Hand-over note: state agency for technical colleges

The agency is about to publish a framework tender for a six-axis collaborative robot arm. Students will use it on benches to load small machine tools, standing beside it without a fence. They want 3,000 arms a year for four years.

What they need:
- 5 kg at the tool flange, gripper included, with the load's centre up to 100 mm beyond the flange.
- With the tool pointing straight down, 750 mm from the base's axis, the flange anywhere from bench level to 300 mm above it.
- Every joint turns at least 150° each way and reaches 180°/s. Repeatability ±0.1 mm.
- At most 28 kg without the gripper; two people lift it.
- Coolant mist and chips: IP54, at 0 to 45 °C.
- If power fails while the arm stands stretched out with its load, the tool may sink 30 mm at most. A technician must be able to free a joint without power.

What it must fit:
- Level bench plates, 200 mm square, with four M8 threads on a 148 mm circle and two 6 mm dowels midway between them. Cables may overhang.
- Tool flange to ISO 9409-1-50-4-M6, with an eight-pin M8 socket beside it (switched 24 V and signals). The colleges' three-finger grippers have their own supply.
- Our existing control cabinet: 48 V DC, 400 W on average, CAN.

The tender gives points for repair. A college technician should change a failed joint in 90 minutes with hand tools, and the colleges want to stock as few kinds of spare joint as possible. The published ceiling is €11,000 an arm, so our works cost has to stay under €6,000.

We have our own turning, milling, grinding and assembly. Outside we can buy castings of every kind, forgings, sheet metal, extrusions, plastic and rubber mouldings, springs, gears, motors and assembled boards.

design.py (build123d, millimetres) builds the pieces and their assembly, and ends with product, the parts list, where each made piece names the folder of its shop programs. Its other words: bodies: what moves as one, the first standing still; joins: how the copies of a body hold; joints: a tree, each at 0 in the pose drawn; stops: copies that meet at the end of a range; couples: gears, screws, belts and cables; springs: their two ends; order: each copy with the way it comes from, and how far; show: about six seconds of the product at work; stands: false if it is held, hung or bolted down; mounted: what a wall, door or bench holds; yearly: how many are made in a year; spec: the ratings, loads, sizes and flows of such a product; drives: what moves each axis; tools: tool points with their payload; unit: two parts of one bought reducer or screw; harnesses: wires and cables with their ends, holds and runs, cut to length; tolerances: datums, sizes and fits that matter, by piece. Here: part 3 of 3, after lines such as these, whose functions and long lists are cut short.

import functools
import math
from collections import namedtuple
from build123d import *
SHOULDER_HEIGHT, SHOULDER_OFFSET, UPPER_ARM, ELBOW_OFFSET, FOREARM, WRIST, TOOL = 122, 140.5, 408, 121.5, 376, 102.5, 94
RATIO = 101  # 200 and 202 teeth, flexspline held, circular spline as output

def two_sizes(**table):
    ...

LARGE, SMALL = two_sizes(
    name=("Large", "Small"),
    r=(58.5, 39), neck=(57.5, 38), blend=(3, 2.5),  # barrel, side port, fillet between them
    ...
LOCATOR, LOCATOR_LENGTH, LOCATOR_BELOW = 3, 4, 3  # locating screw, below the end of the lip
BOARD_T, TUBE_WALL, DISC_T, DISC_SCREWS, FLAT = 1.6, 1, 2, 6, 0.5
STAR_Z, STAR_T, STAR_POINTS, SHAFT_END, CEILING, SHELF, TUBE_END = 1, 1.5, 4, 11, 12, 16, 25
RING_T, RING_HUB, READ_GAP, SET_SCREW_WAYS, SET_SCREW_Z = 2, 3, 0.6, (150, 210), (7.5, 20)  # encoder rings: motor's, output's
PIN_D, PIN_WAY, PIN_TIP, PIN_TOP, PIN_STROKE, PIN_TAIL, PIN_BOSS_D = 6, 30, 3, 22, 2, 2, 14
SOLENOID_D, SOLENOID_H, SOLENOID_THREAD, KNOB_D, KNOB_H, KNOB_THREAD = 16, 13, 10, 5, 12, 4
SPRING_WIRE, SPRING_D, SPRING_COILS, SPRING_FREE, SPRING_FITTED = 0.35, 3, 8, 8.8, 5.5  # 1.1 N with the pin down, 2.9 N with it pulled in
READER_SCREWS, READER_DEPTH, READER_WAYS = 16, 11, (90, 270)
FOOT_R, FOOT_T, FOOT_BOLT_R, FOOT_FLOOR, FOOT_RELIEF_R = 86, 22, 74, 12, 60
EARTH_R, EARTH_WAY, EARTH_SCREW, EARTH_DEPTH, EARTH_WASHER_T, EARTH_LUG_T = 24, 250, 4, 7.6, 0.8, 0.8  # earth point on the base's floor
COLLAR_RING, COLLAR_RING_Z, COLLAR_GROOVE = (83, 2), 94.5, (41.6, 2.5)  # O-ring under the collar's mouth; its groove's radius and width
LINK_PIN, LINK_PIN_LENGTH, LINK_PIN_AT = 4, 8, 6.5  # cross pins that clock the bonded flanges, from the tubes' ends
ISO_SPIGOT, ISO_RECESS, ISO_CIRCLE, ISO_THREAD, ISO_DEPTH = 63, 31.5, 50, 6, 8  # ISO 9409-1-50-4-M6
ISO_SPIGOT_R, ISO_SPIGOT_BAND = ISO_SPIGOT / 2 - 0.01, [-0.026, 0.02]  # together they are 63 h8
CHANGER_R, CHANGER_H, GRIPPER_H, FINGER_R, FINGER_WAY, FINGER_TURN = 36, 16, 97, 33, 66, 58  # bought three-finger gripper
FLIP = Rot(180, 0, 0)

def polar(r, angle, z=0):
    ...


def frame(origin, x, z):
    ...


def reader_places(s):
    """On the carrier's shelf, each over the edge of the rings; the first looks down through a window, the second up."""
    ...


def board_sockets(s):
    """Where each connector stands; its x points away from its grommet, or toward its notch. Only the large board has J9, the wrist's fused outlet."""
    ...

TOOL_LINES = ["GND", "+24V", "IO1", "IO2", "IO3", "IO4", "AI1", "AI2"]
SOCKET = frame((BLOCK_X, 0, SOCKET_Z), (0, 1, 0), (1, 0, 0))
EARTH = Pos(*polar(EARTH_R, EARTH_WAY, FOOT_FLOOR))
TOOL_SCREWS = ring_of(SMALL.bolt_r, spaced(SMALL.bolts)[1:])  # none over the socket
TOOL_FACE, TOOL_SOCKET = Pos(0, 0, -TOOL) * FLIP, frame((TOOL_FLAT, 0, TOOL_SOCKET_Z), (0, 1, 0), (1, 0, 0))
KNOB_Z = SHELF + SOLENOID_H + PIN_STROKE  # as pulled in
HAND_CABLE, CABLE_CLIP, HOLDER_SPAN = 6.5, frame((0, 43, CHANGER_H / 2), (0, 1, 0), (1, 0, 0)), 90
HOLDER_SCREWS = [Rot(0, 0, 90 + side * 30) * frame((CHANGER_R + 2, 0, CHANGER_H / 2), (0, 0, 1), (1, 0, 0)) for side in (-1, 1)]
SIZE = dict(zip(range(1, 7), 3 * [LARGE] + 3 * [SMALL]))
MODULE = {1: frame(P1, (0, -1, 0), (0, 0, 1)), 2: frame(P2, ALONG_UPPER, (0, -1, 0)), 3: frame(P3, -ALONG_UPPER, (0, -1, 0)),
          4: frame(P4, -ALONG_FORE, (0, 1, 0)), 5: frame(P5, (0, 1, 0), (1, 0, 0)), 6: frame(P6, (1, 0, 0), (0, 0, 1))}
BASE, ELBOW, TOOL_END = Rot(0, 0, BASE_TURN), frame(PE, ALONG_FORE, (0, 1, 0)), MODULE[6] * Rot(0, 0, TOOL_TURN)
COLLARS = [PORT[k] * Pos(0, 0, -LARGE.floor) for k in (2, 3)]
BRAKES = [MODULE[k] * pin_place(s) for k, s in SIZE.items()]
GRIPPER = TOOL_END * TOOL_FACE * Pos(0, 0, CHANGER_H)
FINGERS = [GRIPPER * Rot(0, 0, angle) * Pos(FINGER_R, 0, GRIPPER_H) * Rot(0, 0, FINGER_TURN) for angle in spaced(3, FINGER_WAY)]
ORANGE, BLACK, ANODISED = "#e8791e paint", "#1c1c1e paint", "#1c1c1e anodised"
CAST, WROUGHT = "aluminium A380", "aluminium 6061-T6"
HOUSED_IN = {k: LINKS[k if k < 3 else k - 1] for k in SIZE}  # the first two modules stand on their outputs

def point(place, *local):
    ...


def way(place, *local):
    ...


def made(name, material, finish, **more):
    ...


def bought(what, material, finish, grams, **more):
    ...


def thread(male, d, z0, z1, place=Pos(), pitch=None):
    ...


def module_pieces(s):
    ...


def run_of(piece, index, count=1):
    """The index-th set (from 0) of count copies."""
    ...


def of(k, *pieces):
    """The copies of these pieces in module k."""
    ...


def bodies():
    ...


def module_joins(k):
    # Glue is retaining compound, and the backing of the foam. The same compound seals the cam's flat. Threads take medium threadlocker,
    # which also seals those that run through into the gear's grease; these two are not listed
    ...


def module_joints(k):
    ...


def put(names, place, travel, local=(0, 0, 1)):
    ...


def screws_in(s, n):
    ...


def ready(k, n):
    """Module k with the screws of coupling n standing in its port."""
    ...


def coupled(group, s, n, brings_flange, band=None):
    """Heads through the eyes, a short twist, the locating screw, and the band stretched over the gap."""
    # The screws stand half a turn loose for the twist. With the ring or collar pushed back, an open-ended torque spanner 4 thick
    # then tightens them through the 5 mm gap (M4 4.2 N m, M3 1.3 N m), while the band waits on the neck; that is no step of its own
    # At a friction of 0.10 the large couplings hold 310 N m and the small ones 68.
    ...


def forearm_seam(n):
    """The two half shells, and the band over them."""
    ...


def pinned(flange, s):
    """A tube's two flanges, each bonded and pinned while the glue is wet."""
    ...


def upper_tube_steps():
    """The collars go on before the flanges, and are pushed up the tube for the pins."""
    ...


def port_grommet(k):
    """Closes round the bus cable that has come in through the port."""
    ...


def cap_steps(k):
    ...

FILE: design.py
ORDER = [
    {"put": ["Base-1"]}, put(["Earth washer-1"], BASE, 45), put(["Earth screw-1"], BASE, 50), screws_in(LARGE, 0),
    *ready(1, 1), *coupled("module 1", LARGE, 0, True, of(1, "seam band")),
    put(["Base socket-1"], BASE * SOCKET, 20), put(run_of("Socket screw", 0, 4), BASE * SOCKET, 30),
    *ready(2, 2), *coupled("module 2", LARGE, 1, True, of(2, "seam band")), port_grommet(1),
    {"group": "upper tube", "steps": upper_tube_steps()}, *coupled("upper tube", LARGE, 2, True), port_grommet(2),
    *ready(3, 3), *coupled("module 3", LARGE, 3, False), port_grommet(3),
    *[{"put": run_of(piece, 4 * n + pair, 2), "path": [way(collar, 0, 0, 22), way(collar, *polar(60, 90 * pair))]}
      for piece in ("Collar washer", "Collar screw") for n, collar in enumerate(COLLARS) for pair in range(4)],
    {"group": "elbow", "steps": [{"put": ["Elbow-1"]}, screws_in(LARGE, 4), screws_in(SMALL, 0)]}, *coupled("elbow", LARGE, 4, False, of(3, "seam band")),
    {"group": "forearm tube", "steps": [{"put": ["Forearm tube-1"]}, *pinned("Forearm flange", SMALL)]}, *coupled("forearm tube", SMALL, 0, True), *forearm_seam(0),
    *ready(4, 1), *coupled("module 4", SMALL, 1, False), *forearm_seam(1), port_grommet(4),
    *ready(5, 2), *coupled("module 5", SMALL, 2, False, of(4, "seam band")), port_grommet(5),
    *ready(6, 3), *coupled("module 6", SMALL, 3, False, of(5, "seam band")), port_grommet(6),
    {"group": "tool end", "steps": [
        {"put": ["Tool body-1"]}, put(["Tool board-1"], TOOL_END, 30), put(run_of("Tool board screw", 0, 3), TOOL_END, 30),
        put(["Tool socket-1"], TOOL_END * TOOL_SOCKET, 20), put(["Socket cap-1"], TOOL_END * TOOL_SOCKET, 20),
        put(["Tool ring-1"], TOOL_END, 20), put(run_of("Tool ring screw", 0, len(TOOL_SCREWS)), TOOL_END, 30), screws_in(SMALL, 4)]},
    *coupled("tool end", SMALL, 4, False, of(6, "seam band")),
    *[step for k in SIZE for step in cap_steps(k)],
    put(["Base plug-1"], BASE * SOCKET, 20),
    put(["Tool dowel-1"], GRIPPER, 15), put(["Tool changer-1"], GRIPPER, 15), put(run_of("Changer screw", 0, 4), GRIPPER, 30),
    put(["Cable holder-1"], TOOL_END * TOOL_FACE, 15, (0, 1, 0)), *[put(run_of("Holder screw", n), TOOL_END * TOOL_FACE * place, 10) for n, place in enumerate(HOLDER_SCREWS)],
    {"group": "gripper", "steps": [{"put": ["Gripper-1", *run_of("Finger", 0, 3)]}, put(run_of("Fingertip", 0, 3), GRIPPER, 30)]}, put(["@gripper"], GRIPPER, 20),
]

# ---- Wiring
# Rails: 48 V from the cabinet, which holds a slow 12 A fuse and a chopper that switches its braking resistor in above 52 V: 8.3 A (400 W) without end,
#   and 42 A (2,000 W) for at most 0.3 s in 6, which is 11 A rms on 24 A terminals. Behind it the wrist's bus has a 4 A fuse (J9 of the third board),
#   the tool board 1 A, and each brake a slow 0.25 A. Each drive board makes 12 V 0.8 A (gate drivers) and 3.3 V 0.6 A (logic, encoders);
#   the tool board makes 3.3 V for itself, and apart from that 0, 12 or 24 V 0.8 A for its socket.
# Stop (category 1): the button, a silent bus or a rail under 43 V makes each board ramp its motor down under current control, with the pins held.
#   The stretched arm with 5 kg takes 0.4 s from 220 deg/s, at 17.5 A and the gear's 204 N m. The cabinet's two-channel safety relay opens the supply
#   0.5 s after the button, whatever the boards do, and empties the rail through 22 ohms; the pins fall on standing plates. The chopper stays on the arm's side.
#   Without its controller, each board cuts its gate supply and opens a second switch in the brake's lead under 37 V, after a delay that lets a ramp begin.
# No ramp (a failed controller, or a plug or fuse that parts the board from the chopper): the pin seats in the first gap, and the clutch slips. With the 22 ohms
#   (1.4 A, 18 N m) the shoulder's gear takes 290 N m at most, under its momentary 369 and the couplings' 310; a wrist gear 52, under its 70 and the couplings' 68.
# Earth: the arm cable's earth core and screen come in on the socket's leading fifth contact, and go to a screw in the base. Coupling faces and threads are bare,
#   and the preloaded crossed rollers bond link to link. Each board ties its ground to the frame at one post or screw, through 100 nF and 1 megohm.
#   The cabinet earths the rail's minus through a leakage monitor, so a live wire on the frame stops the arm.
# Bus: 48 V and CAN, a twisted pair from plug to plug, run from the base socket through each hollow shaft, and end at the tool board's 120 ohms.
#   In the shafts' PTFE liners the two power wires and the pair lie loose side by side, so each takes the joint's turn by itself.
# In each module: the motor hangs on the board's three-phase bridge (J5), which holds it to the gear's torques at 80% efficiency
#   (large 13.4 A, 19.4 A peak; small 1.4 A, 3.4 A peak); the brake's solenoid on J6 (0.67 A to pull, 0.13 A to hold); the encoder heads on J7 and J8.
# The gripper has a 24 V supply of its own outside; its cable is drawn only as far as the fingers
# Each bus cable goes into its module on the bench, and the slit bush and grommet close round it. Its far end is led through the next link
#   and module while their coupling still stands open.
# The fourth and the last bus cable are built up with shrink tube to fill the bushes and grommets of the third and sixth modules
BUS_AMPS = [8.3, 6.8, 4.4, 2, 1.5, 1, 0.5]  # into each module, and into the tool end
BUS_WIRE, CAN_WIRE, FINE_WIRE = 3 * ["AWG16 PTFE flex"] + 3 * ["AWG20 PTFE flex"] + ["AWG22 PTFE flex"], "AWG26 PTFE flex twisted pair", "AWG30 PTFE"
WIRING = dict(zip((LARGE, SMALL), two_sizes(
    motor_wire=("AWG16 PTFE", "AWG24 PTFE"), motor_amps=(13.4, 1.4), phases=("WVU", "UVW"), coil_way=(-20, 65),
    shaft=(131, 105), power=(38, 21), can=(24, 23), motor=(58, 65), brake=(65, 55), encoder=(50, 38))))  # free lengths
BRAKE_LOOP = 13  # the solenoid screws home at any angle, so its leads reach half round it; what is spare stands in a loop this high at the board


def plug(k, ref, **more):
    return {"board": of(k, "drive board")[0], "ref": ref, **more}


def leads(unit, place, pitch):
    """The wires that a unit comes with leave the place along its z, in a row along its y."""
    return {"on": unit, "by": "lead", "at": point(place, 0, 0, 0), "out": way(place, 0, 0, 1), "row": way(place, 0, 1, 0), "pitch": pitch}


def hold(copy, place, *at):
    return {"by": copy, "after": copy, "at": point(place, *at), "along": way(place, 0, 0, 1)}


def twisted(*via):
    return {"via": list(via), "cover": "twisted"}


def tails(start, power, power_length, can, can_length):
    return [[start, power_length, power], twisted(start, can_length, can)]


def bus_side(k, port, fused=False):
    """Ends, holds and runs of a bus cable in module k, on the side of its port or of its shaft; the last hold is where it leaves."""
    s, cut, (power, can) = SIZE[k], WIRING[SIZE[k]], ("J2", "J4") if port else ("J9" if fused else "J1", "J3")
    grommet = of(k, "grommet")[port]
    ends = {f"power {k}": plug(k, power, after=grommet, fitted_in_place=True, out=way(MODULE[k] * board_sockets(s)[power], -1, 0, 0)),
            f"can {k}": plug(k, can, after=grommet, fitted_in_place=True, keyed="each reaches only the socket beside its grommet")}
    holds = {f"grommet {k}": hold(grommet, MODULE[k], s.grommet_r * port, 0, s.board + BOARD_T / 2)}
    runs = tails(f"grommet {k}", f"power {k}", cut.power, f"can {k}", cut.can)
    if not port:
        holds[f"bush {k}"] = hold(*of(k, "wire bush"), MODULE[k], 0, 0, s.face + 1.5)
        runs.append([f"bush {k}", cut.shaft, f"grommet {k}"])
    return ends, holds, runs


SOCKET_CUPS = BASE * SOCKET * Pos(0, 0, -10) * FLIP * Rot(0, 0, 90)


def earth_lead():
    """Screwed down before the first module covers it, and long enough to be soldered outside the base."""
    lug = {"on": "Earth screw-1", "by": f"ring M{EARTH_SCREW}", "at": point(BASE * EARTH, 0, 0, EARTH_WASHER_T), "out": way(BASE, 0, 1, 0), "row": [0, 0, 1]}
    cup = leads("Base socket-1", SOCKET_CUPS * Pos(5, 0), 3.5) | {"by": "solder"}
    return {"name": "Earth", "after": "Earth screw-1", "ends": {"lug": lug, "socket": cup}, "runs": [["lug", 135, point(BASE, 5, 8, 17), point(BASE, 25, -20, 20), "socket"]],
            "wires": [["PE", "socket.1", "lug.1", "AWG16 flex green-yellow"]]}


def base_side():
    """Long enough to be soldered to the socket outside the base."""
    socket = leads("Base socket-1", SOCKET_CUPS, 3.5) | {"by": "solder"}
    return {"socket": socket}, {}, [twisted("socket", 125, point(BASE, 30, 12, 26), point(BASE, 5, 22, 22), "bush 1")]


def tool_side():
    """Long enough to be plugged before the tool end is coupled."""
    ends = {name: {"board": "Tool board-1", "ref": ref} for name, ref in (("power", "J1"), ("can", "J2"))}
    return ends, {}, tails("bush 6", "power", 80, "can", 80)


def bus(n, after, first, second, length=None, *points, cover="twisted", plus="+48V"):
    """The n-th cable of the chain."""
    (ends_a, holds_a, runs_a), (ends_b, holds_b, runs_b) = first, second
    pins = [[f"{end}.{pin + 1}" for end in ends for pin in range(4 // len(ends))] for ends in (ends_a, ends_b)]
    between = [{"via": [list(holds_a)[-1], length, *points, list(holds_b)[-1]], "cover": cover}] if length else []
    size, amps = BUS_WIRE[n - 1], BUS_AMPS[n - 1]
    cores = [(plus, f"{size} red", amps), ("GND", f"{size} black", amps), ("CAN_H", f"{CAN_WIRE} white", 0.05), ("CAN_L", f"{CAN_WIRE} blue", 0.05)]
    return {"name": f"Bus {n}", "after": after, "ends": ends_a | ends_b, "holds": holds_a | holds_b, "runs": [*runs_a, *between, *runs_b],
            "wires": [[net, start, end, *wire] for (net, *wire), start, end in zip(cores, *pins)]}


def on_bench(k):
    """The step after which module k is wired: its board is on, and its bush and grommets are not yet."""
    return of(k, "upper post")[0]


def unit_harness(name, after, unit, socket, via, wires):
    return {"name": name, "after": after, "ends": {"unit": unit, "board": socket}, "runs": [["unit", *via, "board"]],
            "wires": [[net, f"unit.{pin}", f"board.{pin}", *wire] for pin, (net, *wire) in enumerate(wires, 1)]}


def module_harnesses(k):
    s, cut, here, after = SIZE[k], WIRING[SIZE[k]], MODULE[k], on_bench(k)
    notch = lambda angle: point(here, *polar(s.board_r - 1.5, angle, s.board))
    winding = leads(*of(k, "stator"), here * Rot(0, 0, s.motor_way) * Pos(s.stator_r - 3.5, 0, s.stack[1] + s.winding), 2.1)
    socket = plug(k, "J5", out=way(here * board_sockets(s)["J5"], 1, 0, 0)) if s is LARGE else plug(k, "J5", fitted_in_place=True)
    yield unit_harness(f"Motor {k}", after, winding, socket,
                       [cut.motor, point(here, *polar(s.cup_r + 6, s.motor_way, s.deck + 2)), notch(s.motor_way)],
                       [(phase, f"{cut.motor_wire} {colour}", cut.motor_amps) for phase, colour in zip(cut.phases, ("yellow", "red", "black"))])
    coil = leads(*of(k, "Solenoid"), BRAKES[k - 1] * Rot(0, 0, cut.coil_way) * frame((SOLENOID_D / 2, 0, SHELF + 3), (0, 0, 1), (1, 0, 0)), 1)
    yield unit_harness(f"Brake {k}", after, coil, plug(k, "J6"),
                       [cut.brake, notch(s.brake_way), point(here, *polar(s.board_r - 5, s.brake_way, s.board + BRAKE_LOOP))],
                       [("COIL", f"{FINE_WIRE} red", 0.13), ("BRAKE", f"{FINE_WIRE} black", 0.13)])
    for name, ref, reader, place, angle in zip(("ROTOR", "OUTPUT"), ("J7", "J8"), of(k, "Encoder reader"), reader_places(s), READER_WAYS):
        head = leads(reader, here * place * Pos(READER_DEPTH - 2.5, 0, BOARD_T / 2) * Rot(0, 90, 0), 1)
        cores = {"+3V3": "red", "GND": "black", f"{name}_CLK": "green", f"{name}_DATA": "white"}
        yield unit_harness(f"{name.title()} encoder {k}", after, head, plug(k, ref, keyed="each reaches only the socket on its own side"),
                           [cut.encoder, notch(angle)], [(net, f"{FINE_WIRE} {colour}", 0.05) for net, colour in cores.items()])


TOOL_COLOURS = ("white", "brown", "green", "yellow", "grey", "pink", "blue", "red")

HARNESSES = [
    earth_lead(),
    bus(1, on_bench(1), base_side(), bus_side(1, port=False)),
    bus(2, on_bench(2), bus_side(1, port=True), bus_side(2, port=False), 60, point(MODULE[1], 47, 0, 34), point(MODULE[1], 58, 0, 15)),
    bus(3, "Link pin-2", bus_side(2, port=True), bus_side(3, port=True), 365, point(MODULE[2], 62, 0, 28), point(MODULE[3], 62, 0, 28), cover="braid"),
    bus(4, on_bench(3), bus_side(3, port=False, fused=True), bus_side(4, port=True), 410, point(ELBOW, 30, 0, 0), point(MODULE[4], 41, 0, 18),
        cover="braid", plus="WRIST>+48V"),
    *[bus(k, on_bench(k - 1), bus_side(k - 1, port=False), bus_side(k, port=True), 50, point(MODULE[k], 34, 0, 12)) for k in (5, 6)],
    bus(7, on_bench(6), bus_side(6, port=False), tool_side()),
    *[harness for k in SIZE for harness in module_harnesses(k)],
    unit_harness("Tool socket", "Tool socket-1", leads("Tool socket-1", TOOL_END * TOOL_SOCKET * Pos(0, 0, -9) * FLIP * Rot(0, 0, 90), 0.8),
                 {"board": "Tool board-1", "ref": "J3"}, [29],
                 [(net, f"{FINE_WIRE} {colour}", 0.1 if net[-1].isdigit() else 0.8) for net, colour in zip(TOOL_LINES, TOOL_COLOURS)]),
    {"name": "Gripper cable", "after": "Tool changer-1",
     "ends": {"changer": leads("Tool changer-1", TOOL_END * TOOL_FACE * Rot(0, 0, 60) * Pos(-CHANGER_R, 0, CHANGER_H / 2) * Rot(0, -90, 0), 1),
              "supply": {"by": "open", "body": "tool", "at": point(TOOL_END * TOOL_FACE, 30, 62, 103), "out": way(TOOL_END, 0, 0, 1)}},
     "holds": {"clip": hold("Cable holder-1", TOOL_END * TOOL_FACE * CABLE_CLIP, 0, 0, 0)},
     "runs": [["changer", 170, point(TOOL_END * TOOL_FACE, -65, 0, CHANGER_H / 2), "clip", 119, "supply"]],
     "cables": [{"kind": "8x0.25 robot cable", "d": HAND_CABLE, "from": "changer", "to": "supply", "amps": 0.6}]},
]

# 48 V for 50 ms give the coil 970 ampere-turns, 3 N over the open gap; a fifth of that holds the pin on the pole
SOLENOID = "tubular pull solenoid 16 mm, 12 V 2 W (72 ohms), with hardened 6 mm locking pin and through rod"
HAND = "three-finger servo gripper 24 V 15 W, with quick changer for ISO 9409-1-50-4-M6"
OPEN, SHUT = ({f"finger {n}": angle - FINGER_TURN for n in (1, 2, 3)} for angle in (10, 140))

product = {
    "name": "Six-axis collaborative robot arm, 5 kg",
    "yearly": 3000,
    "pieces": {
        **module_pieces(LARGE), **module_pieces(SMALL),
        **made("Base", WROUGHT, ANODISED), **made("Elbow", "aluminium A356", ORANGE),
        **made("Upper tube", WROUGHT, ORANGE), **made("Upper flange", WROUGHT, ANODISED), **made("Collar", "PC-ABS", "#1c1c1e plastic"),
        **made("Forearm tube", WROUGHT, ORANGE), **made("Forearm flange", WROUGHT, ANODISED), **made("Forearm band", "rubber NBR", "black rubber"),
        **made("Tool ring", WROUGHT, ANODISED), **made("Tool body", WROUGHT, ANODISED), **made("Tool board", "FR4", "green plastic"),
        **made("Brake spring", "stainless steel 304", "stainless steel"), **made("Collar gasket", "foam", "black rubber"), **made("Forearm shell", "PA6", "black plastic"),
        "Earth screw": {"bought": f"ISO4762 M{EARTH_SCREW}x8"}, "Earth washer": bought(f"toothed lock washer for M{EARTH_SCREW}, DIN 6797 A", "spring steel", "zinc steel", 0.15),
        "Solenoid": bought(SOLENOID, "steel", "zinc steel", 21, threads=[thread(True, SOLENOID_THREAD, SHELF, PIN_TIP)]),
        "Brake pin": bought(SOLENOID, "steel", "steel", 4.5, threads=[thread(True, PIN_TAIL, KNOB_Z, KNOB_Z + KNOB_THREAD)]),
        "Release knob": bought(f"knurled knob {KNOB_D} x {KNOB_H}, M{PIN_TAIL} female", "aluminium", "aluminium", 0.6, threads=[thread(False, PIN_TAIL, 0, KNOB_THREAD + 1)]),
        "Collar O-ring": {"bought": "ORING {}x{}".format(*COLLAR_RING)},
        "Collar washer": bought("nylon sealing washer for M2 cap heads", "PA6", "black plastic", 0.01),
        "Link pin": {"bought": f"ISO2338 {LINK_PIN}x{LINK_PIN_LENGTH}"}, "Encoder set screw": {"bought": f"ISO4026 M2x{RING_HUB}"},
        "Encoder reader": bought("magnetic encoder read head 3.3 V, SSI, with lead", "FR4", "green plastic", 2),
        "Base socket": bought("round flange socket M24 with gasket, 4 solder cups and a leading earth contact on its shell, 48 V 25 A", "brass", "nickel", 45, threads=[thread(True, 24, 7, 16, pitch=1.5)]),
        "Base plug": bought("round cable plug M24 of the screened arm cable, 4 pins and earth, 48 V 25 A", "brass", "nickel", 70, threads=[thread(False, 24, 7, 16, pitch=1.5)]),
        "Tool socket": bought("M8 panel socket, 8 pins, 30 V 1.5 A, with seal and leads", "brass", "nickel", 6, threads=[thread(True, 8, 0, -9), thread(True, 8, 2, 9, pitch=1)]),
        "Socket cap": bought("knurled dust cap M8", "brass", "nickel", 4, threads=[thread(False, 8, 2.5, 9, pitch=1)]),
        "Tool dowel": bought("dowel pin 6 m6 x 12, ISO 8734", "steel", "steel", 2.6),
        "Tool changer": bought(HAND, "aluminium", "aluminium", 130, threads=[thread(False, 2, -2, -6, place) for place in HOLDER_SCREWS]),
        "Cable holder": bought("cable holder of the quick changer", "PA6", "black plastic", 2.5), "Holder screw": {"bought": "ISO10642 M2x5", "finish": "blackened steel"},
        "Gripper": bought(HAND, "aluminium", "aluminium", 1000), "Finger": bought(HAND, "steel", "stainless steel", 45),
        "Fingertip": bought("silicone fingertip 13.5 mm", "silicone", "black rubber", 4),
        "Locating screw": {"bought": f"ISO4026 M{LOCATOR}x{LOCATOR_LENGTH}", "finish": "blackened steel"},
        "Reader screw": {"bought": "ISO4762 M2x4"}, "Collar screw": {"bought": "ISO4762 M2x8", "finish": "blackened steel"},
        "Socket screw": {"bought": "ISO4762 M3x8"}, "Tool ring screw": {"bought": "ISO10642 M2.5x12"},
        "Tool board screw": {"bought": "ISO4762 M2x6"}, "Changer screw": {"bought": "ISO4762 M6x12"},
    },
    "bodies": bodies(),
    "joins": [*[join for k in SIZE for join in module_joins(k)],
              *[[f"{link} flange-{n}", f"{link} tube-1", "glue"] for link in ("Upper", "Forearm") for n in (1, 2)],
              *[[f"Forearm band-{n}", f"Forearm flange-{n}", "press"] for n in (1, 2)],
              *[[f"Link pin-{2 * k + n}", host, "press"] for k, link in enumerate(("Upper", "Forearm")) for n in (1, 2) for host in (f"{link} tube-1", f"{link} flange-{n}")],
              *[[f"Collar gasket-{n}", f"Collar-{n}", "glue"] for n in (1, 2)],
              ["Tool dowel-1", "Tool body-1", "press"],
              *[[f"Fingertip-{n}", f"Finger-{n}", "press"] for n in (1, 2, 3)]],
    "joints": [*[joint for k in SIZE for joint in module_joints(k)],
               *[{"name": f"finger {n}", "type": "hinge", "on": "tool", "moves": f"finger {n}", "at": point(finger, 0, 0, 0), "axis": way(finger, 0, 0, 1),
                  "range": [-FINGER_TURN, 150 - FINGER_TURN]} for n, finger in enumerate(FINGERS, 1)]],
    "couples": [{"follows": f"J{k} rotor", "drive": f"J{k}", "ratio": -RATIO if k < 3 else RATIO, "between": of(k, "wave generator", "circular spline"), "unit": True} for k in SIZE],
    "stops": [{"joint": f"J{k} brake", "at": at, "between": of(k, piece, "Solenoid")} for k in SIZE for at, piece in ((0, "Brake pin"), (PIN_STROKE, "Release knob"))],
    "springs": [{"copy": f"Brake spring-{k}", "from": [HOUSED_IN[k], point(BRAKES[k - 1], 0, 0, PIN_TOP + SPRING_FITTED)],
                 "to": [f"brake pin {k}", point(BRAKES[k - 1], 0, 0, PIN_TOP)]} for k in SIZE],
    "drives": [*[{"joint": f"J{k}", "by": of(k, "stator", "rotor"), "rated": s.rated, "peak": s.peak, "speed": s.speed, "brake": True} for k, s in SIZE.items()],
               *[{"joint": f"J{k} brake", "by": of(k, "Solenoid", "Brake pin"), "rated": 3, "peak": 5, "speed": 100} for k in SIZE],
               *[{"joint": f"finger {n}", "by": ["Gripper-1", f"Finger-{n}"], "rated": 1.5, "peak": 2.5, "speed": 180, "brake": True} for n in (1, 2, 3)]],
    "tools": [{"on": "Tool body-1", "at": point(TOOL_END, 0, 0, -TOOL), "payload_kg": 5}],
    "harnesses": HARNESSES,
    "order": ORDER,
    "show": [
        {"move": {"J2": 32, "J3": -3, "J4": 29, **OPEN}, "seconds": 1.2},
        {"move": SHUT, "seconds": 0.8},
        {"move": {"J2": 5, "J3": -15, "J4": -10}, "seconds": 0.8},
        {"move": {"J1": 150, "J2": 35, "J3": -50, "J4": -15, "J5": -90, "J6": 120}, "seconds": 1.8},
        {"move": OPEN, "seconds": 0.8},
        {"move": {f"J{k}": 0 for k in SIZE}, "seconds": 1.6}],
    "tolerances": {"Tool body": {"features": [  # the two centring diameters of ISO 9409-1
        {"at": point(TOOL_FACE, ISO_RECESS / 2, 0, -3), "size": "H7"}, {"at": point(TOOL_FACE, ISO_SPIGOT_R, 0, -3), "size": ISO_SPIGOT_BAND}]}},
    "stands": False,
    "mounted": ["Base-1"],
    "spec": {"grams": 24000 + 1280, "volts": 48, "watts": 400, "ip": 54,  # the arm, and the gripper with its changer
             "mates": [["Tool body-1", f"PCD {ISO_CIRCLE}"], ["Base-1", f"PCD {2 * FOOT_BOLT_R}"]],
             "loads": [{"on": "Tool body-1", "newtons": 50, "way": [0, 0, -1], "at": point(TOOL_END, 0, 0, -TOOL)}]},
}
